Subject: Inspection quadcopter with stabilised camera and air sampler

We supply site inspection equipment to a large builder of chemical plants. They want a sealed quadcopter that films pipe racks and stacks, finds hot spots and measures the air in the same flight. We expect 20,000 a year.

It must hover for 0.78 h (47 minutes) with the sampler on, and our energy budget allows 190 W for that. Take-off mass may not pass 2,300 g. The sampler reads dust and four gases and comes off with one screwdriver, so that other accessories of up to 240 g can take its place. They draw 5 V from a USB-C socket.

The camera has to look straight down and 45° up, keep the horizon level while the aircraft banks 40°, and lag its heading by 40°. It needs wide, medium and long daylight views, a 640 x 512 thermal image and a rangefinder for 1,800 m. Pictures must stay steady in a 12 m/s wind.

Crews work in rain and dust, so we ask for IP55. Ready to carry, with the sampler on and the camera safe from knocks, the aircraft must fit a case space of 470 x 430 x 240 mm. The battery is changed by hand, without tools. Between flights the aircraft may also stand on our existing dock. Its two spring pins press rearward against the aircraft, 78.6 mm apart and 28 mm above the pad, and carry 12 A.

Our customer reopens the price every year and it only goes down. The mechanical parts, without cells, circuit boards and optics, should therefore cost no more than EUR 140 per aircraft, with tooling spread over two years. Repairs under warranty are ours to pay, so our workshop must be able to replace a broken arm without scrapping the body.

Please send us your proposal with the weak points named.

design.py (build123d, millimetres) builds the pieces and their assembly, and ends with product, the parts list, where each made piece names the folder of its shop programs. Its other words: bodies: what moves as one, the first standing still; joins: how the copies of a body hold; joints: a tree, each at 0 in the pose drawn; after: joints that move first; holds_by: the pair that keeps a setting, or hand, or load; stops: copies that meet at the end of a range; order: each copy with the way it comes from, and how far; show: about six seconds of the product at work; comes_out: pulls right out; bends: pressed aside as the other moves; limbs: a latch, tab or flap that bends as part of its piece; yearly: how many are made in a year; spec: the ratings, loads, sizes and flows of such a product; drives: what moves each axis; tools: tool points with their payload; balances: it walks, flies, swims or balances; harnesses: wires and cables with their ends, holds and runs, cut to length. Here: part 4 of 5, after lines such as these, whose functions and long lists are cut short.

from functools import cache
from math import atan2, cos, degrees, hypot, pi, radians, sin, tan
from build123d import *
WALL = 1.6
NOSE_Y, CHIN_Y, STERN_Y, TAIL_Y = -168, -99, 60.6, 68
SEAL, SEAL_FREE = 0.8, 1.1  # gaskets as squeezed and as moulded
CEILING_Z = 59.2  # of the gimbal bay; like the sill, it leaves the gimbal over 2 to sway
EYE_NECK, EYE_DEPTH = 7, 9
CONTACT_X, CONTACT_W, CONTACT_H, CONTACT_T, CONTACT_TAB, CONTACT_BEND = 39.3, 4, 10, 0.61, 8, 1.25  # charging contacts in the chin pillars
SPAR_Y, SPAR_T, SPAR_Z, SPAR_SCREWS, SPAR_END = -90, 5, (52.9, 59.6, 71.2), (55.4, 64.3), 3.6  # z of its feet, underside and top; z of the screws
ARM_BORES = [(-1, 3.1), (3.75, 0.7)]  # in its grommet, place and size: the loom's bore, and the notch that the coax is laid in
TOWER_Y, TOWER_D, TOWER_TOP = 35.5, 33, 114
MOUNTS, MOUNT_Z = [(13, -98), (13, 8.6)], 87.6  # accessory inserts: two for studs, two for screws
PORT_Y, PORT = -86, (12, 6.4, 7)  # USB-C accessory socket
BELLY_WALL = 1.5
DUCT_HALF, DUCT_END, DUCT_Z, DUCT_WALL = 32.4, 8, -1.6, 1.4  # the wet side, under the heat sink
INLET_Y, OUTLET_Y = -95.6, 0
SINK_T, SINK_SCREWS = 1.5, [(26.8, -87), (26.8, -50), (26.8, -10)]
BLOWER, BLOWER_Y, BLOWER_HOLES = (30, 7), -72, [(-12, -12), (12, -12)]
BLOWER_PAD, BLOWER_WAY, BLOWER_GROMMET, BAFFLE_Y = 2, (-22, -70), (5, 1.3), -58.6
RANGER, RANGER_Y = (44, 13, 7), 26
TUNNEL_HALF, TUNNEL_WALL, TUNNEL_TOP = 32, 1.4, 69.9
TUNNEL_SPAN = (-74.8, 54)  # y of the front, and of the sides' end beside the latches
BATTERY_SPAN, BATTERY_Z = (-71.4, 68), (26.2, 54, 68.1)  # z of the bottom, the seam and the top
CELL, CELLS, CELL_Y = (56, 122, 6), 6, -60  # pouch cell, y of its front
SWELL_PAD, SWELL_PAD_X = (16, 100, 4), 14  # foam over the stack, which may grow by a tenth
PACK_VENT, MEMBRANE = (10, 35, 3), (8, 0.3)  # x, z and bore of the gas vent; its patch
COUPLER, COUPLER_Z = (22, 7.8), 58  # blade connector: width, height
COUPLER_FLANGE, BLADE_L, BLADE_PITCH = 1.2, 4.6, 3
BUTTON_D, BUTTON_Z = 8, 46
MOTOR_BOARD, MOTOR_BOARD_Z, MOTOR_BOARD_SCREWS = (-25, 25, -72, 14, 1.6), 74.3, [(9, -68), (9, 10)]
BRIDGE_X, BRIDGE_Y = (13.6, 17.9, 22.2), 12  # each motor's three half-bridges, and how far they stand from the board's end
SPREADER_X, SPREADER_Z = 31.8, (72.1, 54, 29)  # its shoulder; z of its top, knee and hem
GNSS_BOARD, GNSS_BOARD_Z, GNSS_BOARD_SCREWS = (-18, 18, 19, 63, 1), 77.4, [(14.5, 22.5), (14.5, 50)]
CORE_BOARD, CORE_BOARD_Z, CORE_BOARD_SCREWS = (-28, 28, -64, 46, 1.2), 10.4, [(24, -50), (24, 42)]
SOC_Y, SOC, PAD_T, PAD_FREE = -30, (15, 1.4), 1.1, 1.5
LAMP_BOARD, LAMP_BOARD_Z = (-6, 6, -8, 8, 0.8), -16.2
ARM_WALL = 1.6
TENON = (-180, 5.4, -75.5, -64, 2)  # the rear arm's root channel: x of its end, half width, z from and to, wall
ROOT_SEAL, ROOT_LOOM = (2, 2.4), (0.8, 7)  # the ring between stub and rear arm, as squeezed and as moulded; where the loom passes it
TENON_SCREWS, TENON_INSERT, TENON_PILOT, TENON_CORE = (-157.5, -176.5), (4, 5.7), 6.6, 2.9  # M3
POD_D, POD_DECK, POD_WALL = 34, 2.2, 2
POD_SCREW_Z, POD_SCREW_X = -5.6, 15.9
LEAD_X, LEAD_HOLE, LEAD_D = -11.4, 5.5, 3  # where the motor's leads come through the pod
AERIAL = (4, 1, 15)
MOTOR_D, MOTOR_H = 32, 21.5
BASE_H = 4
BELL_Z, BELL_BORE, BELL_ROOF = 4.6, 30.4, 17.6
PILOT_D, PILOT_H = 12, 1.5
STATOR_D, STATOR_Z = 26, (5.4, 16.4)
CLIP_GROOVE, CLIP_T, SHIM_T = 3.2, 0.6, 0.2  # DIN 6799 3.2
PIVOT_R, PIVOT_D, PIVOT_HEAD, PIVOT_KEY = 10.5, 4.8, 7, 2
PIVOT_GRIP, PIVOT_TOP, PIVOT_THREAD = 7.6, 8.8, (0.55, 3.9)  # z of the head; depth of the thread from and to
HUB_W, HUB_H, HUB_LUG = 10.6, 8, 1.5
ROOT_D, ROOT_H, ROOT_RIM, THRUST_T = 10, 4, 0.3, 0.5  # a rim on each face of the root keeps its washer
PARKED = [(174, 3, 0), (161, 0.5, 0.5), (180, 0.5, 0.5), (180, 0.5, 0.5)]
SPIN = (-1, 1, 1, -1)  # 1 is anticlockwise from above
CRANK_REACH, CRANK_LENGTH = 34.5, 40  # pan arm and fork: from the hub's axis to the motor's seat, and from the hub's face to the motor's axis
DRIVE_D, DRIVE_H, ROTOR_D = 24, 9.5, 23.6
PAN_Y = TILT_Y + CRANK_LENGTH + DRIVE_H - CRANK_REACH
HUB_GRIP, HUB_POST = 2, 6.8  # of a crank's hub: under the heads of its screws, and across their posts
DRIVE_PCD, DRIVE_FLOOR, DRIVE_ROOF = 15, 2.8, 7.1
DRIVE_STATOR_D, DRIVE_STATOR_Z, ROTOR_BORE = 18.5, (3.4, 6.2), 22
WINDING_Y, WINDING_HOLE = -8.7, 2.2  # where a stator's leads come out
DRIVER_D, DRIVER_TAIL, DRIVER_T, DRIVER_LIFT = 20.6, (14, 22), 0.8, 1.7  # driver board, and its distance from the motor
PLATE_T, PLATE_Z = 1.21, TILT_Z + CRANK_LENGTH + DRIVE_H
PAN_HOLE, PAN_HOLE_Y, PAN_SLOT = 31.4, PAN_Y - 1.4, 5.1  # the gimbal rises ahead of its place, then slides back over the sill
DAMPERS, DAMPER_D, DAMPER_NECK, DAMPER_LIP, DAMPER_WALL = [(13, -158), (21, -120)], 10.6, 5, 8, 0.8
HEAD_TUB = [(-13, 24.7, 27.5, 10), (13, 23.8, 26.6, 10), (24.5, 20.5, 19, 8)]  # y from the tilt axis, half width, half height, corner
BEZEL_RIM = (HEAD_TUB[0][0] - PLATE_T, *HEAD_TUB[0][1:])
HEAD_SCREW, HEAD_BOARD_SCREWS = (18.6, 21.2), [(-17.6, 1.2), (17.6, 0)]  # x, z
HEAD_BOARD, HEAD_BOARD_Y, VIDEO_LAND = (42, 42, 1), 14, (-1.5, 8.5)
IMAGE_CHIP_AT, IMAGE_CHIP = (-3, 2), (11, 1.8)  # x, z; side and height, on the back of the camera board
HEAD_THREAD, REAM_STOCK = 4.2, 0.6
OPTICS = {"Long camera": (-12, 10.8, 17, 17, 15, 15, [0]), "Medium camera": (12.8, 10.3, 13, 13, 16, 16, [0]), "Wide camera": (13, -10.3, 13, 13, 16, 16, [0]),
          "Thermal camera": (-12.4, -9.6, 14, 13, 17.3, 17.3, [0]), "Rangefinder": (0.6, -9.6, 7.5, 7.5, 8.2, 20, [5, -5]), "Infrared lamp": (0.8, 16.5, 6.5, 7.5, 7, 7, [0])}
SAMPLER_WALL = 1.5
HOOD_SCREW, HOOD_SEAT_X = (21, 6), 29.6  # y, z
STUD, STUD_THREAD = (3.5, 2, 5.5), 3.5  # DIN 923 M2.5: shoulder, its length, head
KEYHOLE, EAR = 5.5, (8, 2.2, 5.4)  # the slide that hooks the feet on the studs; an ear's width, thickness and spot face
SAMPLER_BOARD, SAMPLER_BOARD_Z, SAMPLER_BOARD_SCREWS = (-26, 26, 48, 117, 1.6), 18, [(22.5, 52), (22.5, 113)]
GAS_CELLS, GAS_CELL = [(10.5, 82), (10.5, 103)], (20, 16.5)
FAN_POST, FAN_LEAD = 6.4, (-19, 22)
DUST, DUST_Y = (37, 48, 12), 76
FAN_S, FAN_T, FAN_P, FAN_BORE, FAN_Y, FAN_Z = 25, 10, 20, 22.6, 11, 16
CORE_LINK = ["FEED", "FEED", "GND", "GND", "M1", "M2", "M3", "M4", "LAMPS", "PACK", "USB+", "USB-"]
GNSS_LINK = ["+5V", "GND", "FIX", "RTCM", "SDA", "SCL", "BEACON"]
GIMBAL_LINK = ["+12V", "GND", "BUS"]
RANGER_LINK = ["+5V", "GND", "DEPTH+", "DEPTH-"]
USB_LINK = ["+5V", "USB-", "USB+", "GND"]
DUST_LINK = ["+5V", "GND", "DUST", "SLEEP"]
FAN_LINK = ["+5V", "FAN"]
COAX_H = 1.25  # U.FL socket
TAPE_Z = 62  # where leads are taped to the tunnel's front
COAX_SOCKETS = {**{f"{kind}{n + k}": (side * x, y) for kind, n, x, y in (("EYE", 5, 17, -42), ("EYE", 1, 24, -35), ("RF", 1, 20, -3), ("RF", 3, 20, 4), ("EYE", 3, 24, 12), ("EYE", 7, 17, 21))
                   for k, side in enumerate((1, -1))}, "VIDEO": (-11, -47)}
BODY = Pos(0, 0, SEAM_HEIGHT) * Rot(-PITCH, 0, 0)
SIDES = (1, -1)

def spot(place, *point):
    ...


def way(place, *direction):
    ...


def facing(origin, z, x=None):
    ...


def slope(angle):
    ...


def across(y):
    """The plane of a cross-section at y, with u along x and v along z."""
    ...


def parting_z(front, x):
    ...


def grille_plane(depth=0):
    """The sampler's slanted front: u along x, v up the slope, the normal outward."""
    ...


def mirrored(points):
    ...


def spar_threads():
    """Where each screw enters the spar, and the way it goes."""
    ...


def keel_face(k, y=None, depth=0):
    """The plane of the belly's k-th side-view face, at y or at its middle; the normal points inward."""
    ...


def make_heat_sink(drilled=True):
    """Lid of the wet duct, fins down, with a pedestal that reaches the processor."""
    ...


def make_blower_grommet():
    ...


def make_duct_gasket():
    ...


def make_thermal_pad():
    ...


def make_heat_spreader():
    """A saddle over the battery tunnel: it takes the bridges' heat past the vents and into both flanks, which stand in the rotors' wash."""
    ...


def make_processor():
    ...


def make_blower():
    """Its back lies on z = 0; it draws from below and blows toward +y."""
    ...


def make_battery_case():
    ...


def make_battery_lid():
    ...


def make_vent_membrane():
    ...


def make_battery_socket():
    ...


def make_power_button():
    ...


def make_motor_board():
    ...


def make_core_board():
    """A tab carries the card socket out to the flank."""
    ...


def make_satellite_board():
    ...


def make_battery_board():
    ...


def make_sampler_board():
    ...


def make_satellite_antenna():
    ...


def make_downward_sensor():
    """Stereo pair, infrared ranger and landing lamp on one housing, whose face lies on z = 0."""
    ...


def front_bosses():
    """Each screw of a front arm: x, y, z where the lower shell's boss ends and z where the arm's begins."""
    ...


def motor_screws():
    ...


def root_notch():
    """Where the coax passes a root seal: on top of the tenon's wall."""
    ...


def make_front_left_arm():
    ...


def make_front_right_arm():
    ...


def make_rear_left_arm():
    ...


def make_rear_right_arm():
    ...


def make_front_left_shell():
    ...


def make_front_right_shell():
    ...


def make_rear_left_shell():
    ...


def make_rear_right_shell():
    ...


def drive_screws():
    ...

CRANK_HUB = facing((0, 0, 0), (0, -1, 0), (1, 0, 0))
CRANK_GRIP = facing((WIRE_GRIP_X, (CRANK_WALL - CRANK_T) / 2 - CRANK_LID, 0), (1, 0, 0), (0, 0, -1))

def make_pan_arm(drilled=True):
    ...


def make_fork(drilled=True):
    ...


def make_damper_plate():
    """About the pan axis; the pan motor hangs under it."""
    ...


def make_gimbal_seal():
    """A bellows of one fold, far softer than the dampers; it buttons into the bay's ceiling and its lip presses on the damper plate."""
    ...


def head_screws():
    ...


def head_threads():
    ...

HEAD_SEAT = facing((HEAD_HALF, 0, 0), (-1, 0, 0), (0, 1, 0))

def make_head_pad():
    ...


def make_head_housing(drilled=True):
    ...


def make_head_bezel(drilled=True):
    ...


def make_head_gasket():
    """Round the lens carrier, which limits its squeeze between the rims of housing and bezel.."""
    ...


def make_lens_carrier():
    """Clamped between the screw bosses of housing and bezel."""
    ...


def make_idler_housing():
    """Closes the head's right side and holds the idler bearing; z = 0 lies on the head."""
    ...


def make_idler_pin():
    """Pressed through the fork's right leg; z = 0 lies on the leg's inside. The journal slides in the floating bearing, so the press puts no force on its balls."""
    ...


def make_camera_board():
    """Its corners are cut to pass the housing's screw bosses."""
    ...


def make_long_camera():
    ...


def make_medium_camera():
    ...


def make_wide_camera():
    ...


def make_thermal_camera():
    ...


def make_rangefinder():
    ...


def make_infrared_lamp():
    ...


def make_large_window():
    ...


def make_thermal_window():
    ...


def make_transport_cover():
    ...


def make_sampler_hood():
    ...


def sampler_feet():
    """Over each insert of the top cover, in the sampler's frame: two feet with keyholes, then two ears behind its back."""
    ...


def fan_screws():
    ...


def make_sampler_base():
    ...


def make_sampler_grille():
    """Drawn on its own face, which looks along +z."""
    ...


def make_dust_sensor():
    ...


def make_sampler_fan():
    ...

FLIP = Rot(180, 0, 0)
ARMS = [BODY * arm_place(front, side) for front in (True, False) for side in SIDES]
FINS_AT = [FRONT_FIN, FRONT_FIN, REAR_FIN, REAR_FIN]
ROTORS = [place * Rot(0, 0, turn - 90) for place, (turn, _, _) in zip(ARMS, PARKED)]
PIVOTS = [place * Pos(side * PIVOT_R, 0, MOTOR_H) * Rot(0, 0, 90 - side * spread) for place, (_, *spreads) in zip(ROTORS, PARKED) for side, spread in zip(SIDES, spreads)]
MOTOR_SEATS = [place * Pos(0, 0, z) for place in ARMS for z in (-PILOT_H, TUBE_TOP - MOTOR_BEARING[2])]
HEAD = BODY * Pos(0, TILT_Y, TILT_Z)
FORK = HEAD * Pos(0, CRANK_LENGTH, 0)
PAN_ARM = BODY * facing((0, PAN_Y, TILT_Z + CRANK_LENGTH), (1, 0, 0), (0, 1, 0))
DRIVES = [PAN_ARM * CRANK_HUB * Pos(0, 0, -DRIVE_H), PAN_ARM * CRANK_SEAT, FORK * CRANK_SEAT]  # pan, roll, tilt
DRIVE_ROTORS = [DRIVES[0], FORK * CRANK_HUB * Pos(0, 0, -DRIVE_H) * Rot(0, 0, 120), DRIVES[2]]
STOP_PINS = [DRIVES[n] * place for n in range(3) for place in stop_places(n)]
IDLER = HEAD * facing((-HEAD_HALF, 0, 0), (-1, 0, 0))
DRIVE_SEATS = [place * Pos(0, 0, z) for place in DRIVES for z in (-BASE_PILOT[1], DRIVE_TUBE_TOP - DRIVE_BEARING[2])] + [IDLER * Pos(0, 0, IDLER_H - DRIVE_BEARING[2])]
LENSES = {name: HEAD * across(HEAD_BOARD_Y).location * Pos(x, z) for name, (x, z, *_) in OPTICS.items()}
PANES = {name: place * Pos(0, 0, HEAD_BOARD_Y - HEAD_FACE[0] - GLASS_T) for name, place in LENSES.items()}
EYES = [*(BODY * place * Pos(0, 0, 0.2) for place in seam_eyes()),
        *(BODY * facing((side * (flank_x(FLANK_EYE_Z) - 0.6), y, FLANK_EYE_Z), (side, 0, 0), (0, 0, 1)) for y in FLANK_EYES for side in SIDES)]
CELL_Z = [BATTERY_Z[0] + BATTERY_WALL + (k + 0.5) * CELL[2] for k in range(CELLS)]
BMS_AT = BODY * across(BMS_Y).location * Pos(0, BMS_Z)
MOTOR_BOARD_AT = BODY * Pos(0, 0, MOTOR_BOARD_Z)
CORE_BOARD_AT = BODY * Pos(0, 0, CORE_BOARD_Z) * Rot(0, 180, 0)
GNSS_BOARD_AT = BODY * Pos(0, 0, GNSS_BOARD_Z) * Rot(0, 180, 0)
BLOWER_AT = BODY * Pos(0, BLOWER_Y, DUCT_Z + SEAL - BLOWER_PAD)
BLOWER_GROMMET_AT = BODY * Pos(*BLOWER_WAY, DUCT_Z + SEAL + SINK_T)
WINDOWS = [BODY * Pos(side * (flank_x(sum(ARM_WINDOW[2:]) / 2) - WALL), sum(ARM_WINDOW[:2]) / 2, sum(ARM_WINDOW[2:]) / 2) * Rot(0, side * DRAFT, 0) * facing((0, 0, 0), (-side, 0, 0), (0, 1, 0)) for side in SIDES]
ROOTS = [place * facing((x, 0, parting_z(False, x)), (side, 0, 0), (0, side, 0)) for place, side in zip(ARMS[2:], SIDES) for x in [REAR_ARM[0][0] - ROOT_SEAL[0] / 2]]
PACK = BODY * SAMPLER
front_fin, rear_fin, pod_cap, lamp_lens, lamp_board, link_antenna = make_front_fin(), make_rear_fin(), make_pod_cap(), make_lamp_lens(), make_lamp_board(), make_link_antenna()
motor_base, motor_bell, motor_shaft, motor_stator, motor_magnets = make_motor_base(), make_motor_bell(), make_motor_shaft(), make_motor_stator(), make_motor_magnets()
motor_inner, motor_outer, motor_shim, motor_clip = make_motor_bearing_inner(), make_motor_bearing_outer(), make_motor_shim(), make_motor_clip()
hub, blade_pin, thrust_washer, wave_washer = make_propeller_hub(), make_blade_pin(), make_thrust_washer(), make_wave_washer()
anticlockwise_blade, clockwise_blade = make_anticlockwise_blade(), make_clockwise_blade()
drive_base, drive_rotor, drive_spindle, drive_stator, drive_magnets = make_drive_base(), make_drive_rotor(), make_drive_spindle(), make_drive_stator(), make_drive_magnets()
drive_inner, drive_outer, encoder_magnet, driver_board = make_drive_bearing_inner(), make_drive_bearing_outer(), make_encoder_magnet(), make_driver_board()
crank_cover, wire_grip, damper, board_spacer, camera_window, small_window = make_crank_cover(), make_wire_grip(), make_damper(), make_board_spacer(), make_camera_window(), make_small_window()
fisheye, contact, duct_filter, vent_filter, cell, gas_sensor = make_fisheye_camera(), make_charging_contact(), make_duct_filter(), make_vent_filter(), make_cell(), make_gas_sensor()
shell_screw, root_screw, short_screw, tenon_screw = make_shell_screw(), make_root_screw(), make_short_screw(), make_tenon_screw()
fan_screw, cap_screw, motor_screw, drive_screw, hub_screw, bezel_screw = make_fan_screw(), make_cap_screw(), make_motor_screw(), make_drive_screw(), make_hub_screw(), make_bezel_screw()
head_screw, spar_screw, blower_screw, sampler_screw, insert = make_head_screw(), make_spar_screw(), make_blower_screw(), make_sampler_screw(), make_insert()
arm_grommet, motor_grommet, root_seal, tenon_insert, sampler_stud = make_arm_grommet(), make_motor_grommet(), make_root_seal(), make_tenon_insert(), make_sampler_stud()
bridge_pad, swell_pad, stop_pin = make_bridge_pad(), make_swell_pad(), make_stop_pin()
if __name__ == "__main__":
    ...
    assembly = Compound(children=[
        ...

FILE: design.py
        MOTOR_BOARD_AT * make_motor_board(),  # Motor board-1
        BODY * make_heat_spreader(),  # Heat spreader-1
        *[BODY * Pos(x, y, SPREADER_Z[0]) * bridge_pad for x, y in mirrored([(BRIDGE_X[1], MOTOR_BOARD[2] + BRIDGE_Y), (BRIDGE_X[1], MOTOR_BOARD[3] - BRIDGE_Y)])],  # Bridge pad
        CORE_BOARD_AT * make_core_board(),  # Core board-1
        GNSS_BOARD_AT * make_satellite_board(),  # Satellite board-1
        BODY * Pos(0, TOWER_Y + 1, GNSS_BOARD_Z) * make_satellite_antenna(),  # Satellite antenna-1
        *[MOTOR_BOARD_AT * Pos(x, y, MOTOR_BOARD[4]) * short_screw for x, y in mirrored(MOTOR_BOARD_SCREWS)],  # Board screw
        *[BODY * Pos(x, y, GNSS_BOARD_Z) * short_screw for x, y in mirrored(GNSS_BOARD_SCREWS)],  # Board screw
        *[CORE_BOARD_AT * Pos(x, y, CORE_BOARD[4]) * short_screw for x, y in mirrored(CORE_BOARD_SCREWS)],  # Core screw
        CORE_BOARD_AT * Pos(0, SOC_Y, CORE_BOARD[4]) * make_processor(),  # Processor-1
        CORE_BOARD_AT * Pos(0, SOC_Y, CORE_BOARD[4] + SOC[1]) * make_thermal_pad(),  # Thermal pad-1
        BODY * make_heat_sink(),  # Heat sink-1
        BODY * Pos(0, 0, DUCT_Z) * make_duct_gasket(),  # Duct gasket-1
        BLOWER_GROMMET_AT * make_blower_grommet(),  # Blower grommet-1
        BLOWER_AT * make_blower(),  # Blower-1
        *[BLOWER_AT * Pos(x, y, -BLOWER[1]) * FLIP * blower_screw for x, y in BLOWER_HOLES],  # Blower screw
        *[BODY * Pos(x, y, DUCT_Z + SEAL + SINK_T) * short_screw for x, y in mirrored(SINK_SCREWS)],  # Sink screw
        *[BODY * face.location * duct_filter for face in (keel_face(1, INLET_Y, BELLY_WALL), keel_face(3, OUTLET_Y, BELLY_WALL))],  # Duct filter
        BODY * keel_face(3, RANGER_Y, BELLY_WALL).location * make_downward_sensor(),  # Downward sensor-1
        BODY * make_battery_case(),  # Battery case-1
        BODY * make_battery_lid(),  # Battery lid-1
        BODY * make_battery_socket(),  # Battery socket-1
        BMS_AT * make_battery_board(),  # Battery board-1
        BODY * facing((0, BATTERY_SPAN[1] - 0.05, BUTTON_Z), (0, 1, 0)) * make_power_button(),  # Power button-1
        *[BODY * Pos(0, CELL_Y, z) * cell for z in CELL_Z],  # Cell
        *[BODY * Pos(x, y, CELL_Z[-1] + CELL[2] / 2) * swell_pad for x, y in mirrored([(SWELL_PAD_X, CELL_Y + CELL[1] / 2)])],  # Swell pad
        BODY * facing((PACK_VENT[0], BATTERY_SPAN[1] - (BATTERY_Z[1] - PACK_VENT[1]) * slope(0.6), PACK_VENT[1]), (0, 1, -slope(0.6))) * make_vent_membrane(),  # Vent membrane-1
        ARMS[0] * make_front_left_arm(),  # Front left arm-1
        ARMS[1] * make_front_right_arm(),  # Front right arm-1
        ARMS[2] * make_rear_left_arm(),  # Rear left arm-1
        ARMS[3] * make_rear_right_arm(),  # Rear right arm-1
        ARMS[0] * make_front_left_shell(),  # Front left shell-1
        ARMS[1] * make_front_right_shell(),  # Front right shell-1
        ARMS[2] * make_rear_left_shell(),  # Rear left shell-1
        ARMS[3] * make_rear_right_shell(),  # Rear right shell-1
        *[place * Pos(x, side * y, low - ARM_WALL) * FLIP * root_screw for place, side in zip(ARMS, SIDES) for x, y, low, _ in front_bosses()],  # Root screw
        *[place * Pos(x, 0, TENON[2] + TENON[4]) * tenon_screw for place in ARMS[2:] for x in TENON_SCREWS],  # Tenon screw
        *[place * Pos(x, 0, TENON[2]) * tenon_insert for place in ARMS[2:] for x in TENON_SCREWS],  # Tenon insert
        *[place * root_seal for place in ROOTS],  # Root seal
        *[place * front_fin for place in ARMS[:2]],  # Front fin
        *[place * rear_fin for place in ARMS[2:]],  # Rear fin
        *[place * Pos(x, 0, foot) * link_antenna for place, (x, _, _, foot, _) in zip(ARMS, FINS_AT)],  # Link antenna
        *[place * pod_cap for place in ARMS],  # Pod cap
        *[place * lamp_lens for place in ARMS],  # Lamp lens
        *[place * Pos(0, 0, LAMP_BOARD_Z) * FLIP * lamp_board for place in ARMS],  # Lamp board
        *[place * facing((POD_SCREW_X, 0, POD_SCREW_Z), (1, 0, 0)) * cap_screw for place in ARMS],  # Cap screw
        *[place * motor_base for place in ARMS],  # Motor base
        *[place * Pos(LEAD_X, 0) * motor_grommet for place in ARMS],  # Motor grommet
        *[place * motor_stator for place in ARMS],  # Motor stator
        *[place * motor_outer for place in MOTOR_SEATS],  # Motor bearing outer
        *[place * motor_inner for place in MOTOR_SEATS],  # Motor bearing inner
        *[place * motor_shaft for place in ROTORS],  # Motor shaft
        *[place * motor_bell for place in ROTORS],  # Motor bell
        *[place * motor_magnets for place in ROTORS],  # Motor magnets
        *[place * Pos(0, 0, -PILOT_H - SHIM_T) * motor_shim for place in ROTORS],  # Motor shim
        *[place * Pos(0, 0, -PILOT_H - SHIM_T - CLIP_T - 0.05) * motor_clip for place in ARMS],  # Motor clip
        *[place * Pos(x, y, -POD_DECK) * FLIP * motor_screw for place in ARMS for x, y in motor_screws()],  # Motor screw
        *[place * Pos(0, 0, MOTOR_H) * hub for place in ROTORS],  # Propeller hub
        *[place * Pos(0, 0, HUB_H / 2) * anticlockwise_blade for k, place in enumerate(PIVOTS) if SPIN[k // 2] > 0],  # Anticlockwise blade
        *[place * Pos(0, 0, HUB_H / 2) * clockwise_blade for k, place in enumerate(PIVOTS) if SPIN[k // 2] < 0],  # Clockwise blade
        *[place * blade_pin for place in PIVOTS],  # Blade pin
        *[place * Pos(0, 0, HUB_LUG) * thrust_washer for place in PIVOTS],  # Thrust washer
        *[place * Pos(0, 0, (HUB_H + ROOT_H) / 2) * wave_washer for place in PIVOTS],  # Wave washer
        BODY * Pos(0, PAN_Y, PLATE_Z) * make_damper_plate(),  # Damper plate-1
        *[BODY * Pos(x, y, CEILING_Z + WALL) * damper for x, y in mirrored(DAMPERS)],  # Damper
        BODY * Pos(0, PAN_HOLE_Y, CEILING_Z + WALL) * make_gimbal_seal(),  # Gimbal seal-1
        PAN_ARM * make_pan_arm(),  # Pan arm-1
        FORK * make_fork(),  # Fork-1
        *[place * crank_cover for place in (PAN_ARM, FORK, FORK * Rot(0, 180, 0))],  # Crank cover
        *[place * CRANK_GRIP * wire_grip for place in (PAN_ARM, FORK)],  # Wire grip
        *[place * drive_base for place in DRIVES],  # Drive base
        *[place * stop_pin for place in STOP_PINS],  # Stop pin
        *[place * drive_stator for place in DRIVES],  # Drive stator
        *[place * drive_outer for place in DRIVE_SEATS],  # Drive bearing outer
        *[place * drive_inner for place in DRIVE_SEATS],  # Drive bearing inner
        *[place * drive_spindle for place in DRIVE_ROTORS],  # Drive spindle
        *[place * drive_rotor for place in DRIVE_ROTORS],  # Drive rotor
        *[place * drive_magnets for place in DRIVE_ROTORS],  # Drive magnets
        *[place * encoder_magnet for place in DRIVE_ROTORS],  # Encoder magnet
        *[place * FLIP * Pos(0, 0, DRIVER_LIFT) * driver_board for place in DRIVES],  # Driver board
        *[DRIVES[0] * FLIP * Pos(x, y, PLATE_T) * board_spacer for x, y in drive_screws()],  # Board spacer
        *[place * FLIP * Pos(x, y, DRIVER_LIFT + DRIVER_T) * drive_screw for place in DRIVES for x, y in drive_screws()],  # Drive screw
        *[place * CRANK_HUB * Pos(x, y, HUB_GRIP) * hub_screw for place in (PAN_ARM, FORK) for x, y in drive_screws()],  # Hub screw
        HEAD * make_head_housing(),  # Head housing-1
        HEAD * across(HEAD_TUB[0][0]).location * make_lens_carrier(),  # Lens carrier-1
        HEAD * across(HEAD_TUB[0][0] - PLATE_T / 2).location * make_head_gasket(),  # Head gasket-1
        HEAD * make_head_bezel(),  # Head bezel-1
        IDLER * make_idler_housing(),  # Idler housing-1
        HEAD * facing((-CRANK_REACH, 0, 0), (1, 0, 0)) * make_idler_pin(),  # Idler pin-1
        HEAD * across(HEAD_BOARD_Y + HEAD_BOARD[2]).location * make_camera_board(),  # Camera board-1
        HEAD * across(HEAD_BOARD_Y + HEAD_BOARD[2] + IMAGE_CHIP[1] + PAD_FREE).location * Pos(*IMAGE_CHIP_AT) * make_head_pad(),  # Head pad-1
        LENSES["Long camera"] * make_long_camera(),  # Long camera-1
        LENSES["Medium camera"] * make_medium_camera(),  # Medium camera-1
        LENSES["Wide camera"] * make_wide_camera(),  # Wide camera-1
        LENSES["Thermal camera"] * make_thermal_camera(),  # Thermal camera-1
        LENSES["Rangefinder"] * make_rangefinder(),  # Rangefinder-1
        LENSES["Infrared lamp"] * make_infrared_lamp(),  # Infrared lamp-1
        PANES["Long camera"] * make_large_window(),  # Large window-1
        PANES["Thermal camera"] * make_thermal_window(),  # Thermal window-1
        *[PANES[name] * camera_window for name in ("Medium camera", "Wide camera")],  # Camera window
        *[PANES[name] * Pos(0, lift) * small_window for name in ("Rangefinder", "Infrared lamp") for lift in OPTICS[name][-1]],  # Small window
        *[HEAD * HEAD_SEAT * Pos(x, y, 1.8) * head_screw for x, y in drive_screws()],  # Head screw
        *[HEAD * across(HEAD_BOARD_Y).location * Pos(x, z) * head_screw for x, z in HEAD_BOARD_SCREWS],  # Head screw
        *[HEAD * across(BEZEL_RIM[0] - 1.6).location * Pos(x, z) * bezel_screw for x, z in head_screws()],  # Bezel screw
        BODY * make_transport_cover(),  # Transport cover-1
        PACK * make_sampler_base(),  # Sampler base-1
        PACK * make_sampler_hood(),  # Sampler hood-1
        PACK * grille_plane().location * make_sampler_grille(),  # Sampler grille-1
        PACK * Pos(0, 0, SAMPLER_BOARD_Z) * make_sampler_board(),  # Sampler board-1
        PACK * Pos(0, DUST_Y, SAMPLER_WALL) * make_dust_sensor(),  # Dust sensor-1
        PACK * across(FAN_Y).location * Pos(0, FAN_Z) * make_sampler_fan(),  # Sampler fan-1
        *[PACK * Pos(x, y, SAMPLER_BOARD_Z + SAMPLER_BOARD[4]) * gas_sensor for x, y in mirrored(GAS_CELLS)],  # Gas sensor
        *[PACK * Pos(x, y, SAMPLER_BOARD_Z + SAMPLER_BOARD[4]) * short_screw for x, y in mirrored(SAMPLER_BOARD_SCREWS)],  # Sampler board screw
        *[PACK * across(FAN_Y - FAN_T).location * Pos(x, z) * fan_screw for x, z in fan_screws()],  # Fan screw
        *[PACK * place * sampler_stud for place in sampler_feet()[:2]],  # Sampler stud
        *[PACK * place * Pos(0, 0, EAR[1]) * sampler_screw for place in sampler_feet()[2:]],  # Sampler screw
        *[PACK * facing((side * HOOD_SEAT_X, *HOOD_SCREW), (side, 0, 0)) * cap_screw for side in SIDES],  # Hood screw
    ])


# ---------------------------------------------------------------- the product
def copies(name, first, last=None):
    """Copies first to last of a piece, or its first so many."""
    return [f"{name}-{k}" for k in (range(first, last + 1) if last else range(1, first + 1))]


def made(material, finish, *names, **more):
    return {name: {"folder": name.lower().replace(" ", "_"), "material": material, "finish": finish, **more} for name in names}


def bought(what, finish, grams, **more):
    return {"bought": what, "finish": finish, "grams": grams, **more}


def tapped(d, pitch, holes):
    return [{"male": False, "d": d, "pitch": pitch, "from": start, "to": end} for start, end in holes]


def put(names, direction, travel=30):
    return {"put": [names] if isinstance(names, str) else names, "from": direction, "travel": travel}


def group(name, first, *steps):
    return {"group": name, "steps": [{"put": [first]}, *steps]}


LEFT, AFT, UP = way(BODY, 1, 0, 0), way(BODY, 0, 1, 0), way(BODY, 0, 0, 1)
CORNERS = ["Front left", "Front right", "Rear left", "Rear right"]
SHAFTS = [way(place, 0, 0, 1) for place in ARMS]
SPINS = [f"{corner.lower()} rotor" for corner in CORNERS]
BLADES = [f"{'Anticlockwise' if SPIN[k // 2] > 0 else 'Clockwise'} blade-{2 * SPIN[:k // 2].count(SPIN[k // 2]) + k % 2 + 1}" for k in range(8)]
FOLDS = [f"{corner.lower()} blade {letter}" for corner in CORNERS for letter in "ab"]
SPREAD = [side * (spread - 90) for _, *spreads in PARKED for side, spread in zip(SIDES, spreads)]
OVERFOLD = [-side * (106 if side != spin else 110) for spin in SPIN for side in SIDES]  # on past the spread, until the root meets the hub
AXES = ["pan", "roll", "tilt"]
GREY, LIGHT_GREY, DARK_GREY, BLUE = "#858580 plastic", "#a9a99f plastic", "#4c4d4f paint", "#1f5596 plastic"
FLIGHT_MOTOR = "frameless brushless outrunner motor 2611, 12 slots 14 poles, 380 KV, 25 V 10 A, coated windings"
GIMBAL_MOTOR = "frameless brushless gimbal motor 1803, 12 slots 14 poles, 12 V 0.6 A"
BEARING_MR95 = "ball bearing MR95ZZ 5 x 9 x 3, stainless"


def bearing_rings(kind, k):
    return [f"{kind} bearing outer-{k}", f"{kind} bearing inner-{k}"]


def flight_motor_steps(n):
    """A sleeve through the empty lower seat backs the upper bearing while the shaft goes in; the lower bearing follows, pushed on both rings, with the shaft's top on the anvil."""
    up, place = SHAFTS[n - 1], ARMS[n - 1]
    return [group(f"bell {n}", f"Motor bell-{n}", put(f"Motor shaft-{n}", -up), put(f"Motor magnets-{n}", -up)),
            group(f"motor {n}", f"Motor base-{n}", put(bearing_rings("Motor", 2 * n), up), put(f"Motor grommet-{n}", up), put(f"Motor stator-{n}", up),
                  put(f"@bell {n}", up), put(bearing_rings("Motor", 2 * n - 1), -up), put(f"Motor shim-{n}", -up), put(f"Motor clip-{n}", way(place, -1, 0, 0)))]


def arm_steps(n):
    up, out, corner = SHAFTS[n - 1], way(ARMS[n - 1], 1, 0, 0), CORNERS[n - 1]
    return [*flight_motor_steps(n),
            group(f"cap {n}", f"Pod cap-{n}", put(f"Lamp lens-{n}", -up), put(f"Lamp board-{n}", up)),
            group(f"arm {n}", f"{corner} arm-1", put(f"Link antenna-{n}", up), put(f"{corner.split()[0]} fin-{2 - n % 2}", up), put(f"@motor {n}", up),
                  put(copies("Motor screw", 4 * n - 3, 4 * n), -up), put(f"@cap {n}", -up), put(f"Cap screw-{n}", out), put(f"{corner} shell-1", -up), *[put(f"Root seal-{n - 2}", -out, 40)] * (n > 2))]


def arm_fitting(n):
    """A front arm is slid on its tongue, a rear one is laid in its stub; each is screwed fast at once."""
    up, out = SHAFTS[n - 1], LEFT * SIDES[(n - 1) % 2]
    if n < 3:
        return [put(f"@arm {n}", out, 40), put(copies("Root screw", 4 * n - 3, 4 * n), -up), {"put": [f"Arm grommet-{n}"], "path": [out * -5, UP * 30]}]
    return [put(copies("Tenon insert", 2 * n - 5, 2 * n - 4), up), put(f"@arm {n}", up, 50), put(copies("Tenon screw", 2 * n - 5, 2 * n - 4), up)]


def drive_steps(n):
    """Pressed together in the same order as a flight motor."""
    out, name = way(DRIVES[n - 1], 0, 0, 1), AXES[n - 1]
    return [group(f"{name} rotor", f"Drive rotor-{n}", put(f"Drive spindle-{n}", -out), put(f"Drive magnets-{n}", -out)),
            group(f"{name} motor", f"Drive base-{n}", put(bearing_rings("Drive", 2 * n), out), put(f"Drive stator-{n}", out),
                  put(f"@{name} rotor", out), put(bearing_rings("Drive", 2 * n - 1), -out), put(f"Encoder magnet-{n}", -out),
                  *(put(f"Stop pin-{k}", way(STOP_PINS[k - 1], 0, 0, -1), 8) for k in (2 * n - 1, 2 * n)))]


def drive_fixed(n):
    return [f"Drive base-{n}", f"Drive stator-{n}", f"Driver board-{n}", *copies("Drive bearing outer", 2 * n - 1, 2 * n), *copies("Stop pin", 2 * n - 1, 2 * n), *copies("Drive screw", 3 * n - 2, 3 * n)]


def drive_moving(n):
    return [f"Drive rotor-{n}", f"Drive magnets-{n}", f"Drive spindle-{n}", f"Encoder magnet-{n}", *copies("Drive bearing inner", 2 * n - 1, 2 * n)]


# ---------------------------------------------------------------- wiring
def body(x, y, z, side=1):
    return spot(BODY, side * x, y, z)


def socket(copy, ref, **more):
    return {"board": copy, "ref": ref, **more}


def leads(copy, at, out, by="lead", **more):
    return {"on": copy, "by": by, "at": at, "out": out, **more}


def stuck(copy, at, along, by="tape", **more):
    return {"by": by, "on": copy, "at": at, "along": along, **more}


def on_tunnel(at, along, **more):
    """A strip of tape just under the tunnel's top edge, where a finger reaches it once the lead is laid."""
    return stuck("Battery tunnel-1", at, along, **more)


def in_arm(n, x, y, lift):
    """A point in arm n, so high above its parting plane."""
    return spot(ARMS[n - 1], x, SIDES[(n - 1) % 2] * y, parting_z(n < 3, x) + lift)


def down_arm(n):
    return (in_arm(n, -1, 0, 0) - in_arm(n, 0, 0, 0)).normalized()


def bore(n, k):
    """Inward through the loom's bore (0) or the coax's notch (1), in a front arm's grommet or a rear arm's root seal."""
    if n < 3:
        return [spot(WINDOWS[n - 1], ARM_BORES[k][0], 0, z) for z in (-3.5, 1.5)]
    return [spot(ROOTS[n - 3], *(ROOT_LOOM, root_notch())[k], z * SIDES[n - 3]) for z in (2.5, -2.5)]


def link(name, after, a, b, run, holds=None, **conductors):
    return {"name": name, "after": after, "ends": {"a": a, "b": b}, "holds": holds or {}, "runs": [["a", *run, "b"]], **conductors}


def pin_to_pin(nets, size, amps, signal=None):
    colours = ["white", "yellow", "green", "blue", "grey", "orange", "violet", "brown"]
    return [[net, f"a.{k}", f"b.{k}", *((f"{size} {'black' if net in ('GND', 'FAN') else 'red'}", amps) if net in ("FEED", "+12V", "+5V", "GND", "FAN") else (f"{signal or size} {colours[k % 8]}", 0.02))]
            for k, net in enumerate(nets, 1)]


def coax_plug(port, out, **more):
    """On one of the core board's U.FL sockets, J10 to J22."""
    return leads("Core board-1", body(*COAX_SOCKETS[port], CORE_BOARD_Z - CORE_BOARD[4] - COAX_H), -UP, "U.FL", ref=f"J{10 + list(COAX_SOCKETS).index(port)}", row=AFT, exit=out, **more)


def coax(name, after, source, port, out, run, holds=None):
    plug = coax_plug(port, out, **({"after": "Core screw-4"} if port.startswith("RF") else {}))
    return link(name, after, source, plug, run, holds, cables=[{"kind": "coax", "d": 0.64, "from": "a", "to": "b", "amps": 0.06}])

def arm_wiring(n):
    """Motor phases and lamp wires, soldered to the motor board, and the antenna's coax."""
    place, side, corner, front, up = ARMS[n - 1], SIDES[(n - 1) % 2], CORNERS[n - 1], n < 3, SHAFTS[n - 1]
    shell, (fin_x, _, _, foot, _) = f"{corner} arm-1", FINS_AT[n - 1]
    inboard = ([105, in_arm(n, -143, -3.6, 3), in_arm(n, -167, -1, 4), *bore(n, 0), body(24, -83, 73, side), body(19, -78, 77, side)] if front else
               [105, *bore(n, 0), body(49, 54, 76.5, side), body(37, 44, 74, side), body(26, 35, 72.6, side), body(22, 22, 75, side)])
    down = ([88, in_arm(n, -143, -6.6, 2.5), in_arm(n, -167, -1, 8), *bore(n, 1), "tunnel", 140, body(28, -81, 25, side), body(31.5, -76, 9, side), body(32.5, -32, 5, side)] if front else
            [85, *bore(n, 1), body(48, 47, 76, side), body(36, 36, 73, side), "tunnel", 95, body(33.8, 28.6, 25, side), body(32.6, 29, 10, side), body(32.5, 12, 5, side)])
    return [{"name": f"{corner} arm", "after": f"Cap screw-{n}",
             "ends": {"motor": leads(f"Motor stator-{n}", spot(place, LEAD_X, 0, STATOR_Z[0] - 0.7), -up, pins={str(k + 1): spot(place * Pos(LEAD_X, 0) * Rot(0, 0, 120 * k), 0.8, 0, STATOR_Z[0] - 0.7) for k in range(3)}),
                      "lamp": socket(f"Lamp board-{n}", "J1", out=way(place, -1, 0, 0)), "board": socket("Motor board-1", f"J{n}", out=-AFT if front else AFT, after="Board screw-8")},
             "holds": {"pod": stuck(shell, in_arm(n, -34, 0, 5 if front else 6.6), down_arm(n), "glue"), "root": stuck(shell, in_arm(n, -122, -4.6 if front else 3.6, 5), down_arm(n), "glue")},
             "runs": [["motor", 39 if front else 34, spot(place, LEAD_X, 0, -4), spot(place, LEAD_X - 4, 0, -11), "pod", 105 if front else 100, in_arm(n, fin_x, -4.4 if front else 3.8, 1), "root", *inboard, "board"], ["lamp", 36, "pod"]],
             "wires": [*([f"{phase}{n}", f"motor.{k}", f"board.{k}", f"AWG20 PTFE {colour}", 4.8] for k, (phase, colour) in enumerate(PHASES, 1)),
                       ["+12V", "lamp.1", "board.4", "AWG30 silicone red", 0.03], ["LAMP", "lamp.2", "board.5", "AWG30 silicone black", 0.03]]},
            coax(f"{corner} antenna", f"Cap screw-{n}", leads(f"Link antenna-{n}", spot(place, fin_x, 0, foot - AERIAL[2] / 2), -up), f"RF{n}", LEFT * side,
                 [38 if front else 55, "tape", *down],
                 {"tape": stuck(shell, in_arm(n, -122, 0, 8.2 if front else 10.1), down_arm(n)), "tunnel": on_tunnel(body(*((27, TUNNEL_SPAN[0], TAPE_Z) if front else (TUNNEL_HALF, 30, 65)), side), way(BODY, -0.6 * side * front, 0, -1), after="Board screw-8")})]


def side_wiring(k):
    """On the left (0) or right (1): a charging contact and the four fisheye cameras."""
    side, name = SIDES[k], ("Left", "Right")[k]
    def eye(label, n, after, *way_in):
        place = EYES[n + k - 1]
        return coax(f"{name} {label} camera", after, leads(f"Fisheye camera-{n + k}", spot(place, 0, 0, -EYE_DEPTH), way(place, 0, 0, -1)), f"EYE{n + k}", *way_in)
    return [link(f"{name} charging lead", "Board screw-8", leads(f"Charging contact-{k + 1}", body(CONTACT_X, CHIN_Y + CONTACT_TAB - 1.5, CONTACT_T + 1.2, side), AFT, "solder"),
                 socket("Motor board-1", f"J{6 + k}", out=way(BODY, 0, -1, 0.6)), [76, body(35, -83, 5, side), body(25, -81, 17, side), body(23, -80, 27, side), "tape", 36, body(11, -77, 77, side)],
                 {"tape": on_tunnel(body(19.5, TUNNEL_SPAN[0] - 0.8, TAPE_Z, side), way(BODY, -0.3 * side, 0, 1))}, wires=[[("CHARGE", "GND")[k], "a.1", "b.1", f"AWG18 silicone {('red', 'black')[k]}", 12]]),
            eye("nose", 1, "Fisheye camera-4", LEFT * side, [60, body(17, -141, 71, side), body(27, -129, 70, side), "tape", 150, body(29, -99, 67, side), body(28, SPAR_Y, 73, side), body(27, -86.6, 62, side), body(31, -85, 48, side), body(31, -84, 25, side), body(33, -78, 8, side), body(32, -40, 6, side)],
                {"tape": stuck("Frame-1", body(31, -108, CEILING_Z + WALL + 0.5, side), AFT)}),
            eye("tail", 3, "Fisheye camera-4", LEFT * side, [35, body(29, 52, 76, side), body(32, 38, 71, side), "tape", 80, body(33.8, 30.8, 25, side), body(33, 31, 11, side), body(31, 22, 5, side)],
                {"tape": on_tunnel(body(TUNNEL_HALF, 34, 63, side), -UP)}),
            eye("front flank", 5, "Core screw-4", LEFT * side, [17]), eye("rear flank", 7, "Core screw-4", LEFT * side, [17])]


def winding(n):
    """A gimbal stator's three leads, out through a hole in its base, which is then potted, and round the edge of the driver board."""
    seat = DRIVES[n - 1]
    return link(f"{AXES[n - 1].title()} winding", f"Drive screw-{3 * n}", leads(f"Drive stator-{n}", spot(seat, 0, WINDING_Y, DRIVE_STATOR_Z[0]), way(seat, 0, 0, -1), row=way(seat, 1, 0, 0), pitch=0.6),
                socket(f"Driver board-{n}", "J3", out=way(seat, -1, 0, -0.4)), [26, spot(seat, 0, WINDING_Y, -2), spot(seat, 3.6, -6.8, -4.8), spot(seat, 10, -5.4, -4.8)],
                wires=[[phase, f"a.{k}", f"b.{k}", f"AWG32 PTFE {colour}", 0.5] for k, (phase, colour) in enumerate(PHASES, 1)])


def up_spindle(n):
    """From the tail of driver board n through the hollow spindle."""
    seat = DRIVES[n - 1]
    return [spot(seat, 5, 0, -5), spot(seat, 0, 0, 0), spot(seat, 0, 0, DRIVE_H - 1)]


def gimbal_loom():
    """Supply and bus go from board to board; one micro-coax runs unbroken beside them from the camera board to the core board."""
    grips = [crank * CRANK_GRIP for crank in (PAN_ARM, FORK)]
    done = [f"Drive screw-{3 * n}" for n in (1, 2, 3)] + ["Head screw-5"]  # each end is soldered before its cover goes on
    ends = {"core": coax_plug("VIDEO", -LEFT, after=done[0]), "in 4": socket("Camera board-1", "J1", out=-AFT, after="Camera board-1"),
            "video": leads("Camera board-1", spot(HEAD, VIDEO_LAND[0], HEAD_BOARD_Y, VIDEO_LAND[1]), -AFT, "solder", ref="J8", after="Camera board-1"),
            **{f"out {n}": socket(f"Driver board-{n}", "J2", out=way(DRIVES[n - 1], -1, 0, -0.3), after=done[n - 1]) for n in (1, 2, 3)},
            **{f"in {n}": socket(f"Driver board-{n}", "J1", out=way(DRIVES[n - 1], 1, 0, 0), after=done[n - 1]) for n in (2, 3)}}
    holds = {"tape": on_tunnel(body(-23, TUNNEL_SPAN[0] + 0.2, TAPE_Z), -UP, after=done[0]),
             "barrel": {"tie": "Rangefinder-1", "at": spot(HEAD, OPTICS["Rangefinder"][0], 0, -0.1), "along": -LEFT, "after": done[3]},
             **{f"dab {n}": stuck(f"Driver board-{n}", spot(seat, 11, 0, -4.3), way(seat, -1, 0, -0.1), "glue", after=done[n - 1]) for n, seat in enumerate(DRIVES, 1)},
             **{f"grip {n}": {"by": f"Wire grip-{n}", "at": place.position, "along": way(place, 0, 0, 1), "after": f"Wire grip-{n}"} for n, place in enumerate(grips, 1)}}
    runs = [["core", 112, body(-29, -48, 7), body(-30, -74, 8), body(-26, -84, 25), "tape", 65, body(-12, SPAR_Y, 74), "dab 1"], *([f"out {n}", 6, f"dab {n}"] for n in (1, 2, 3)),
            *(run for n, place in enumerate(grips, 1) for run in ([f"dab {n}", 45, *up_spindle(n), spot(place, 0, 0, -12), f"grip {n}", 27, f"in {n + 1}"], [f"grip {n}", 40, spot(place, 0, -6, 14), f"dab {n + 1}"])),
            ["dab 3", 76, *up_spindle(3), spot(HEAD, 20, 0, 0), "barrel", 17, "in 4"], ["barrel", 19, "video"]]
    wires = [[net, f"out {n}.{k}", f"in {n + 1}.{k}", *wire] for n, amps in enumerate((1.6, 1, 0.45), 1) for k, (net, _, _, *wire) in enumerate(pin_to_pin(GIMBAL_LINK, "AWG28 flex", amps, "AWG36 flex"), 1)]
    return {"name": "Gimbal loom", "after": done[1], "ends": ends, "holds": holds, "runs": runs, "wires": wires, "cables": [{"kind": "coax", "d": 0.4, "from": "video", "to": "core", "amps": 0.02}]}


PHASES = list(zip("ABC", ("black", "grey", "white")))
PACK_UP, PACK_AFT = way(PACK, 0, 0, 1), way(PACK, 0, 1, 0)
# VBAT, 22.14 V, 9 A in a hover, 14 A at full speed and 36 A for seconds: six cells, through the battery board's slow 25 A fuse and its switches in the plus line, which the
#   power button and the firmware open (the aircraft's stop), to the motor board. The dock's charger feeds it 12 A through the two contacts and an ideal diode.
# FEED, VBAT behind a 3 A fuse: the core board, which makes its own rails.
# +12V, 3 A each: from the motor board for gate drivers, motor controllers and arm lamps; from the core board, behind a slow 1.6 A fuse, for nothing but
#   the three gimbal drivers and the camera board (1.3 A, and 2.2 A at peak torque).
# +5V, 3 A each: from the motor board, behind a 1.1 A resettable fuse, for nothing but the accessory socket and the sampler with its fan and dust sensor;
#   from the core board, one for processor (1.0, 1.1, 1.8 and 3.3 V) and radio and one for flight controller,
#   fisheye cameras, downward sensor, blower and satellite board; from the camera board for the optics.
# Flight motors: a 60 V bridge each on the motor board, sensorless, held to 10 A by its shunt, through the arm harnesses. No brakes.
# Gimbal motors: each winding's leads go to the driver board behind it, whose Hall sensors read the spindle's magnet.
HARNESSES = [
    *(harness for n in (1, 2, 3, 4) for harness in arm_wiring(n)), *side_wiring(0), *side_wiring(1),
    link("Battery lead", "Board screw-8", leads("Battery plug-1", body(0, TUNNEL_SPAN[0] - 3.4, COUPLER_Z + COUPLER[1] / 2), UP, "solder", row=-LEFT, pitch=1.5 * BLADE_PITCH), socket("Motor board-1", "J5", out=-AFT),
         [22, body(0, -77, 75.5)], wires=[["VBAT", "a.1", "b.1", "AWG12 PTFE red", 14], ["PACK", "a.2", "b.2", "AWG30 silicone white", 0.02], ["GND", "a.3", "b.3", "AWG12 PTFE black", 14]]),  # plus lies to the left
    link("Core link", "Core screw-4", socket("Motor board-1", "J8"), socket("Core board-1", "J1"), [59, body(6, -64, 82), body(13, -82, 77), "tape", 71, body(18.5, -81, 25), body(16, -79, 11)],
         {"tape": on_tunnel(body(14.5, TUNNEL_SPAN[0] - 1.4, TAPE_Z), -UP)}, wires=pin_to_pin(CORE_LINK, "AWG28 PTFE", 0.9)),
    link("Satellite link", "Core screw-4", socket("Satellite board-1", "J1"), socket("Core board-1", "J4"), [24, body(30, 32, 74), "tape", 70, body(33.8, 25, 25), body(37, 31, 14)],
         {"tape": on_tunnel(body(TUNNEL_HALF + 0.7, 26, 65), -UP)}, wires=pin_to_pin(GNSS_LINK, "AWG32 PTFE", 0.2)),
    link("Gimbal lead", "Drive screw-3", socket("Driver board-1", "J1", out=AFT), socket("Core board-1", "J2"), [50, body(-9, SPAR_Y, 73.5), body(-14, -80, 70), "tape", 71, body(-18.5, -81, 25), body(-18, -79, 11)],
         {"tape": on_tunnel(body(-14.5, TUNNEL_SPAN[0] - 0.6, TAPE_Z), -UP)}, wires=pin_to_pin(GIMBAL_LINK, "AWG26 PTFE", 2.2)),
    *(winding(n) for n in (1, 2, 3)), gimbal_loom(),
    link("Blower lead", "Fisheye camera-4", leads("Blower-1", spot(BLOWER_AT, -BLOWER[0] / 2, 2, -3), -LEFT), socket("Core board-1", "J3"),
         [62, *(spot(BLOWER_GROMMET_AT, (BLOWER_GROMMET[0] - BLOWER_GROMMET[1]) / 2, 0, z) for z in (-2, 2)), body(-22, -78, 5), body(-10, -80, 5)], wires=pin_to_pin(FAN_LINK, "AWG32 PTFE", 0.16)),
    link("Downward sensor lead", "Fisheye camera-4", leads("Downward sensor-1", spot(BODY * keel_face(3, RANGER_Y, BELLY_WALL).location, -16, RANGER[1] / 2, 4), AFT), socket("Core board-1", "J5"),
         [54, body(-17, 50, 4), body(-6, 55, 9)], wires=pin_to_pin(RANGER_LINK, "AWG32 PTFE", 0.4)),
    link("Accessory lead", "Fisheye camera-4", leads("Accessory socket-1", body(0, PORT_Y + PORT[1] / 2, MOUNT_Z - PORT[2] + 1.6), AFT), socket("Motor board-1", "J9"),
         [95, body(-8, -55, 82.5), body(-8, -20, 81)], wires=pin_to_pin(USB_LINK, "AWG28 PTFE", 0.5)),
    link("Power button lead", "@cell stack", leads("Power button-1", body(0, BATTERY_SPAN[1] - 3, BUTTON_Z + BUTTON_D / 2), UP), socket("Battery board-1", "J2", out=way(BODY, 1, -0.1, 0.3)),
         [85, body(0, 64, 63), "tape", 80, body(3, -52, 65), body(8, -61, 66.2)], {"tape": stuck(f"Cell-{CELLS}", body(0, 0, CELL_Z[-1] + CELL[2] / 2 + 0.6), -AFT)},
         wires=[["KEY", "a.1", "b.1", "AWG32 PTFE white", 0.01], ["WAKE", "a.2", "b.2", "AWG32 PTFE red", 0.01]]),
    link("Sampler cable", "Sampler stud-2", leads("Accessory socket-1", body(0, PORT_Y, MOUNT_Z), UP, "USB-C", row=LEFT), socket("Sampler board-1", "J1", after="Sampler board screw-4"),
         [90, spot(PACK, 4, 30, 40), spot(PACK, 12, 44, 52), spot(PACK, 4, 58, 42)], wires=pin_to_pin(USB_LINK, "AWG28 PTFE", 0.5)),  # it is drawn out through the floor and plugged before the sampler is hooked on
    link("Sampler fan lead", "Sampler board screw-4", leads("Sampler fan-1", spot(PACK, -FAN_S / 2, FAN_Y - 7, FAN_Z + 4), -LEFT), socket("Sampler board-1", "J2"), [50, spot(PACK, FAN_LEAD[0], FAN_Y + 1, FAN_LEAD[1])], wires=pin_to_pin(FAN_LINK, "AWG30 PTFE", 0.12)),
    link("Dust sensor lead", "Sampler board screw-4", leads("Dust sensor-1", spot(PACK, 13, DUST_Y - DUST[1] / 2, SAMPLER_WALL + 10.5), -PACK_AFT), socket("Sampler board-1", "J3"),
         [26, spot(PACK, 13, 39, 16)], wires=pin_to_pin(DUST_LINK, "AWG30 PTFE", 0.1)),
]

product = {
    "name": "Sealed inspection quadcopter with gimbal camera and air sampler",
    "yearly": 20000,
    "pieces": {
        **made("PA6-GF30", GREY, "Frame", "Belly cover", *(f"{corner} {half}" for corner in CORNERS for half in ("arm", "shell"))),
        **made("PC-ABS", LIGHT_GREY, "Top cover"),
        **made("PC", GREY, "Pod cap", "Front fin", "Rear fin"),
        **made("PC", "black plastic", "Bay wall"),
        **made("PC", "#3c3d3e plastic", "Lamp lens"),  # smoked
        **made("PC", "clear", "Beacon lens"),
        **made("PC-ABS", "#4c4d4f plastic", "Crank cover"),
        **made("PC-ABS", "#676a69 plastic", "Transport cover", flexible=True),  # 1.2 thick, it snaps on
        **made("PC-ABS V0", "#3c3d3e plastic", "Battery tunnel"),
        **made("PC-ABS V0", GREY, "Battery case", "Battery lid"),
        **made("ASA", "#f1ebdd plastic", "Sampler hood"),
        **made("ASA", BLUE, "Sampler base", "Sampler grille"),
        **made("PA6-GF30", "#2c2e30 plastic", "Propeller hub", "Anticlockwise blade", "Clockwise blade"),
        **made("rubber EPDM", "#7b7b77 rubber", "Top gasket", "Tail gasket", "Belly gasket", "Duct gasket", "Left stern seal", "Right stern seal", "Root seal", "Card cover", "Wire grip"),  # 25 Shore A, so that the covers don't bow
        **made("silicone", "#4c4d4f rubber", "Damper", "Gimbal seal", "Head gasket"),  # 40 Shore A
        **made("rubber EPDM", "black rubber", "Motor grommet", "Arm grommet", "Blower grommet"),
        **made("foam", "black foam", "Coupler gasket", "Swell pad"),
        **made("fabric", "black fabric", "Duct filter"),  # water-repellent polyester mesh
        **made("aluminium A380", DARK_GREY, "Pan arm", "Fork", "Head bezel"),
        **made("aluminium A380", DARK_GREY, "Head housing", threads=tapped(1.6, 0.35, [((x, y, z), (x, y + HEAD_THREAD, z)) for x, y, z in head_threads()])),
        **made("aluminium A380", "aluminium", "Front spar", threads=tapped(2, 0.4, [(start, start + along * SPAR_END) for start, along in spar_threads()])),
        **made("aluminium A380", "black paint", "Heat sink",
               threads=tapped(2, 0.4, [((x, BLOWER_Y + y, DUCT_Z + SEAL - BLOWER_PAD), (x, BLOWER_Y + y, DUCT_Z + SEAL + SINK_T)) for x, y in BLOWER_HOLES])),
        **made("aluminium 6061-T6", "#2f363b anodised", "Motor base", threads=tapped(3, 0.5, [((x, y, 0), (x, y, BASE_H)) for x, y in motor_screws()])),
        **made("aluminium 6061-T6", "#2f363b anodised", "Motor bell", threads=tapped(3, 0.5, [((x, 0, MOTOR_H), (x, 0, BELL_ROOF)) for x in (-PIVOT_R, PIVOT_R)])),
        **made("aluminium 6061-T6", "#4c4d4f anodised", "Drive base", threads=tapped(1.6, 0.35, [((x, y, 0), (x, y, DRIVE_FLOOR)) for x, y in drive_screws()])),
        **made("aluminium 6061-T6", "#4c4d4f anodised", "Drive rotor", threads=tapped(1.6, 0.35, [((x, y, DRIVE_H), (x, y, DRIVE_ROOF)) for x, y in drive_screws()])),
        **made("aluminium 6061-T6", "#4c4d4f anodised", "Idler housing"),
        **made("stainless steel 303", "stainless steel", "Drive spindle", "Idler pin"),
        **made("stainless steel 420", "stainless steel", "Motor shaft"),
        **made("stainless steel 304", "stainless steel", "Blade pin", threads=[{"male": True, "d": 3, "pitch": 0.5, "from": [0, 0, -PIVOT_THREAD[0]], "to": [0, 0, -PIVOT_THREAD[1]]}]),
        **made("aluminium 5052-H32", "#4c4d4f anodised", "Damper plate", "Lens carrier"),
        **made("aluminium 1050-H14", "aluminium", "Heat spreader"),
        **made("phosphor bronze", "nickel", "Charging contact"),
        **made("FR4", "black", "Motor board", "Core board", "Satellite board", "Driver board", "Camera board", "Lamp board"),
        **made("FR4", "green", "Battery board", "Sampler board"),
        "Motor stator": bought(FLIGHT_MOTOR, "copper", 31, material="copper on silicon steel"),
        "Motor magnets": bought(FLIGHT_MOTOR, "nickel", 14, material="NdFeB magnets in a steel ring"),
        "Drive stator": bought(GIMBAL_MOTOR, "copper", 4, material="copper on silicon steel"),
        "Drive magnets": bought(GIMBAL_MOTOR, "nickel", 2.4, material="NdFeB magnets in a steel ring"),
        "Motor bearing inner": {"bought": "BEARING 684"},
        "Motor bearing outer": {"bought": "BEARING 684"},
        "Drive bearing inner": bought(BEARING_MR95, "stainless steel", 0.2, material="stainless steel"),
        "Drive bearing outer": bought(BEARING_MR95, "stainless steel", 0.4, material="stainless steel"),
        "Encoder magnet": bought("diametric ring magnet 6.8 x 5 x 1.5, NdFeB", "nickel", 0.19),
        "Motor shim": bought("shim washer 4 x 5.6 x 0.2, stainless", "stainless steel", 0.02),
        "Motor clip": {"bought": "DIN6799 3.2"},
        "Wave washer": bought("wave spring washer 5 x 8 x 0.15, 3 waves, 0.8 high, 20 N at 0.55", "stainless steel", 0.04, material="stainless spring steel", flexible=True),
        "Thrust washer": bought("PTFE washer 5 x 8 x 0.5", "black plastic", 0.03, material="PTFE"),
        "Board spacer": bought("stainless washer 1.8 x 3.6 x 0.5", "stainless steel", 0.03),
        "Cell": bought("lithium-ion pouch cell 6056122, 3.69 V, 6.77 Ah", "aluminium", 91),
        "Vent membrane": bought("self-adhesive vent patch 8 x 0.3, membrane on a polyester carrier, IP67", "#858580 plastic", 0.02, material="PET"),
        "Vent filter": bought("self-adhesive vent strip 70 x 8 x 0.5, PTFE membrane on a polyester carrier, holds back water at 60 kPa", "black fabric", 0.2, material="PET"),
        "Battery socket": bought("6-blade battery socket, board mount, 20 A a blade", "black plastic", 3),
        "Battery plug": bought("6-blade sealed battery plug with flange, 20 A a blade", "black plastic", 3),
        "Power button": bought("sealed push button switch 8 mm, 24 V 50 mA, with leads", "black rubber", 0.8),
        "Accessory socket": bought("waterproof USB-C panel socket with leads, 3 A", "black plastic", 1.5),
        "Processor": bought("vision processor chip with stacked memory, BGA 15 x 15, 6 W", "black plastic", 1),
        "Thermal pad": bought("soft silicone thermal pad 15 x 15 x 1.5, 6 W/mK", "#6fa8dc rubber", 0.7, material="silicone"),
        "Head pad": bought("soft silicone thermal pad 11 x 11 x 1.5, 6 W/mK", "#6fa8dc rubber", 0.4, material="silicone"),
        "Bridge pad": bought("soft silicone thermal pad 13 x 5 x 1.5, 6 W/mK", "#6fa8dc rubber", 0.3, material="silicone"),
        "Blower": bought("radial blower fan 30 x 30 x 7, 5 V 0.8 W, IP67", "black plastic", 7),
        "Sampler fan": bought("axial fan 25 x 25 x 10, 5 V 0.6 W", "black plastic", 8),
        "Satellite antenna": bought("RTK quadrifilar helix antenna 26 x 33, board mount", "#c9a66b plastic", 12),
        "Fisheye camera": bought("sealed fisheye camera module, barrel 7, with coax lead, 5 V 0.3 W", "black glass", 2),
        "Downward sensor": bought("downward stereo and infrared ranging sensor module with landing lamp, 5 V 2 W", "black glass", 9),
        "Link antenna": bought("printed antenna strip 2.4 and 5.8 GHz, with coax lead", "black plastic", 0.3),
        "Long camera": bought("camera module 1/1.5 inch 48 MP, 168 mm equivalent, f/2.8", "black plastic", 26),
        "Medium camera": bought("camera module 1/1.3 inch 48 MP, 70 mm equivalent, f/2.8", "black plastic", 14),
        "Wide camera": bought("camera module 1/1.3 inch 48 MP, 24 mm equivalent, f/1.7", "black plastic", 9),
        "Thermal camera": bought("uncooled thermal camera core 640 x 512, f/1.0", "black plastic", 16),
        "Rangefinder": bought("laser rangefinder module, 1800 m", "black plastic", 5),
        "Infrared lamp": bought("near-infrared LED spot module, 6 degree beam, 0.5 W", "black plastic", 2),
        "Large window": bought("coated glass window 17 x 0.5", "clear", 0.35, material="glass"),
        "Camera window": bought("coated glass window 13 x 0.5", "clear", 0.2, material="glass"),
        "Small window": bought("coated glass window 7.5 x 0.5", "clear", 0.06, material="glass"),
        "Thermal window": bought("coated germanium window 13 x 0.5", "#3a3348 glass", 0.4, material="glass"),
        "Dust sensor": bought("laser dust sensor 48 x 37 x 12, PM2.5 and PM10, 5 V 0.5 W", "stainless steel", 28),
        "Gas sensor": bought("electrochemical gas sensor, 4-series can 20 x 16.5 (CO, NO2, SO2, O3)", "#c8452e plastic", 6),
        "Insert": {"bought": "INSERT M2.5x4"},
        "Tenon insert": {"bought": "INSERT M3x5.7"},
        "Stop pin": bought("grooved pin DIN 1473 1 x 4, stainless", "stainless steel", 0.025, material="stainless steel"),
        "Sampler stud": bought("slotted shoulder screw DIN 923 M2.5 x 2, stainless", "stainless steel", 0.5, material="stainless steel",
                               threads=[{"male": True, "d": 2.5, "pitch": 0.45, "from": [0, 0, 0], "to": [0, 0, -STUD_THREAD]}]),
        # The machine screws are set with thread lock
        **{name: {"bought": size, "finish": "blackened stainless steel"} for size, names in {
            "TAPPING 1.6x5": ["Cap screw", "Hood screw"], "TAPPING 2x6": ["Board screw", "Bay screw", "Stub screw", "Waist screw", "Core screw", "Sink screw", "Sampler board screw"],
            "TAPPING 2x8": ["Cover screw", "Belly screw"], "TAPPING 2x10": ["Root screw"], "TAPPING 2.5x16": ["Fan screw"],
            "ISO7045 M1.6x4": ["Head screw", "Hub screw"], "ISO7045 M1.6x5": ["Drive screw"], "ISO7045 M1.6x6": ["Bezel screw"], "ISO7045 M2x5": ["Spar screw"], "ISO7045 M2x10": ["Blower screw"],
            "ISO7045 M2.5x6": ["Sampler screw"], "ISO7380 M3x6": ["Motor screw"], "ISO7380 M3x8": ["Tenon screw"]}.items() for name in names},
    },
    "bodies": {
        "airframe": ["Frame-1"],
        **{name: [*(f"{piece}-{n}" for piece in ("Motor shaft", "Motor bell", "Motor magnets", "Motor shim", "Motor clip", "Propeller hub")),
                  *(copy for piece in ("Motor bearing inner", "Blade pin", "Thrust washer", "Wave washer") for copy in copies(piece, 2 * n - 1, 2 * n))] for n, name in enumerate(SPINS, 1)},
        **{name: [copy] for name, copy in zip(FOLDS, BLADES)},
        "pan arm": ["Pan arm-1", "Crank cover-1", "Wire grip-1", *copies("Hub screw", 3), *drive_moving(1), *drive_fixed(2)],
        "fork": ["Fork-1", *copies("Crank cover", 2, 3), "Wire grip-2", *copies("Hub screw", 4, 6), "Idler pin-1", "Drive bearing inner-7", *drive_moving(2), *drive_fixed(3)],
        "head": ["Head housing-1", "Head pad-1", "Lens carrier-1", "Head gasket-1", "Head bezel-1", "Idler housing-1", "Drive bearing outer-7", "Camera board-1", *(f"{name}-1" for name in OPTICS), "Large window-1", "Thermal window-1",
                 *copies("Camera window", 2), *copies("Small window", 3), *copies("Head screw", 5), *copies("Bezel screw", 4), *drive_moving(3)],
        "battery": ["Battery case-1", "Battery lid-1", "Battery socket-1", "Battery board-1", "Power button-1", "Vent membrane-1", *copies("Cell", CELLS), *copies("Swell pad", 2)],
        "transport cover": ["Transport cover-1"],
    },
    "joins": [
        *(join for n, corner in enumerate(CORNERS, 1) for join in (
            [f"Motor stator-{n}", f"Motor base-{n}", "glue"], [f"Motor magnets-{n}", f"Motor bell-{n}", "glue"], [f"Motor shaft-{n}", f"Motor bell-{n}", "press"],
            [f"Link antenna-{n}", f"{corner} arm-1", "glue"], [f"{corner.split()[0]} fin-{2 - n % 2}", f"{corner} arm-1", "glue"],
            [f"Motor grommet-{n}", f"Motor base-{n}", "glue"], [f"Lamp lens-{n}", f"Pod cap-{n}", "glue"], [f"Lamp board-{n}", f"Pod cap-{n}", "glue"])),
        *([f"{corner} shell-1", f"{corner} arm-1", "weld"] for corner in CORNERS),  # by ultrasound, along both lips
        *([f"Root seal-{k}", f"{corner} shell-1", "glue"] for k, corner in enumerate(CORNERS[2:], 1)),
        *([f"Motor bearing outer-{k}", f"Motor base-{(k + 1) // 2}", "press"] for k in range(1, 9)),
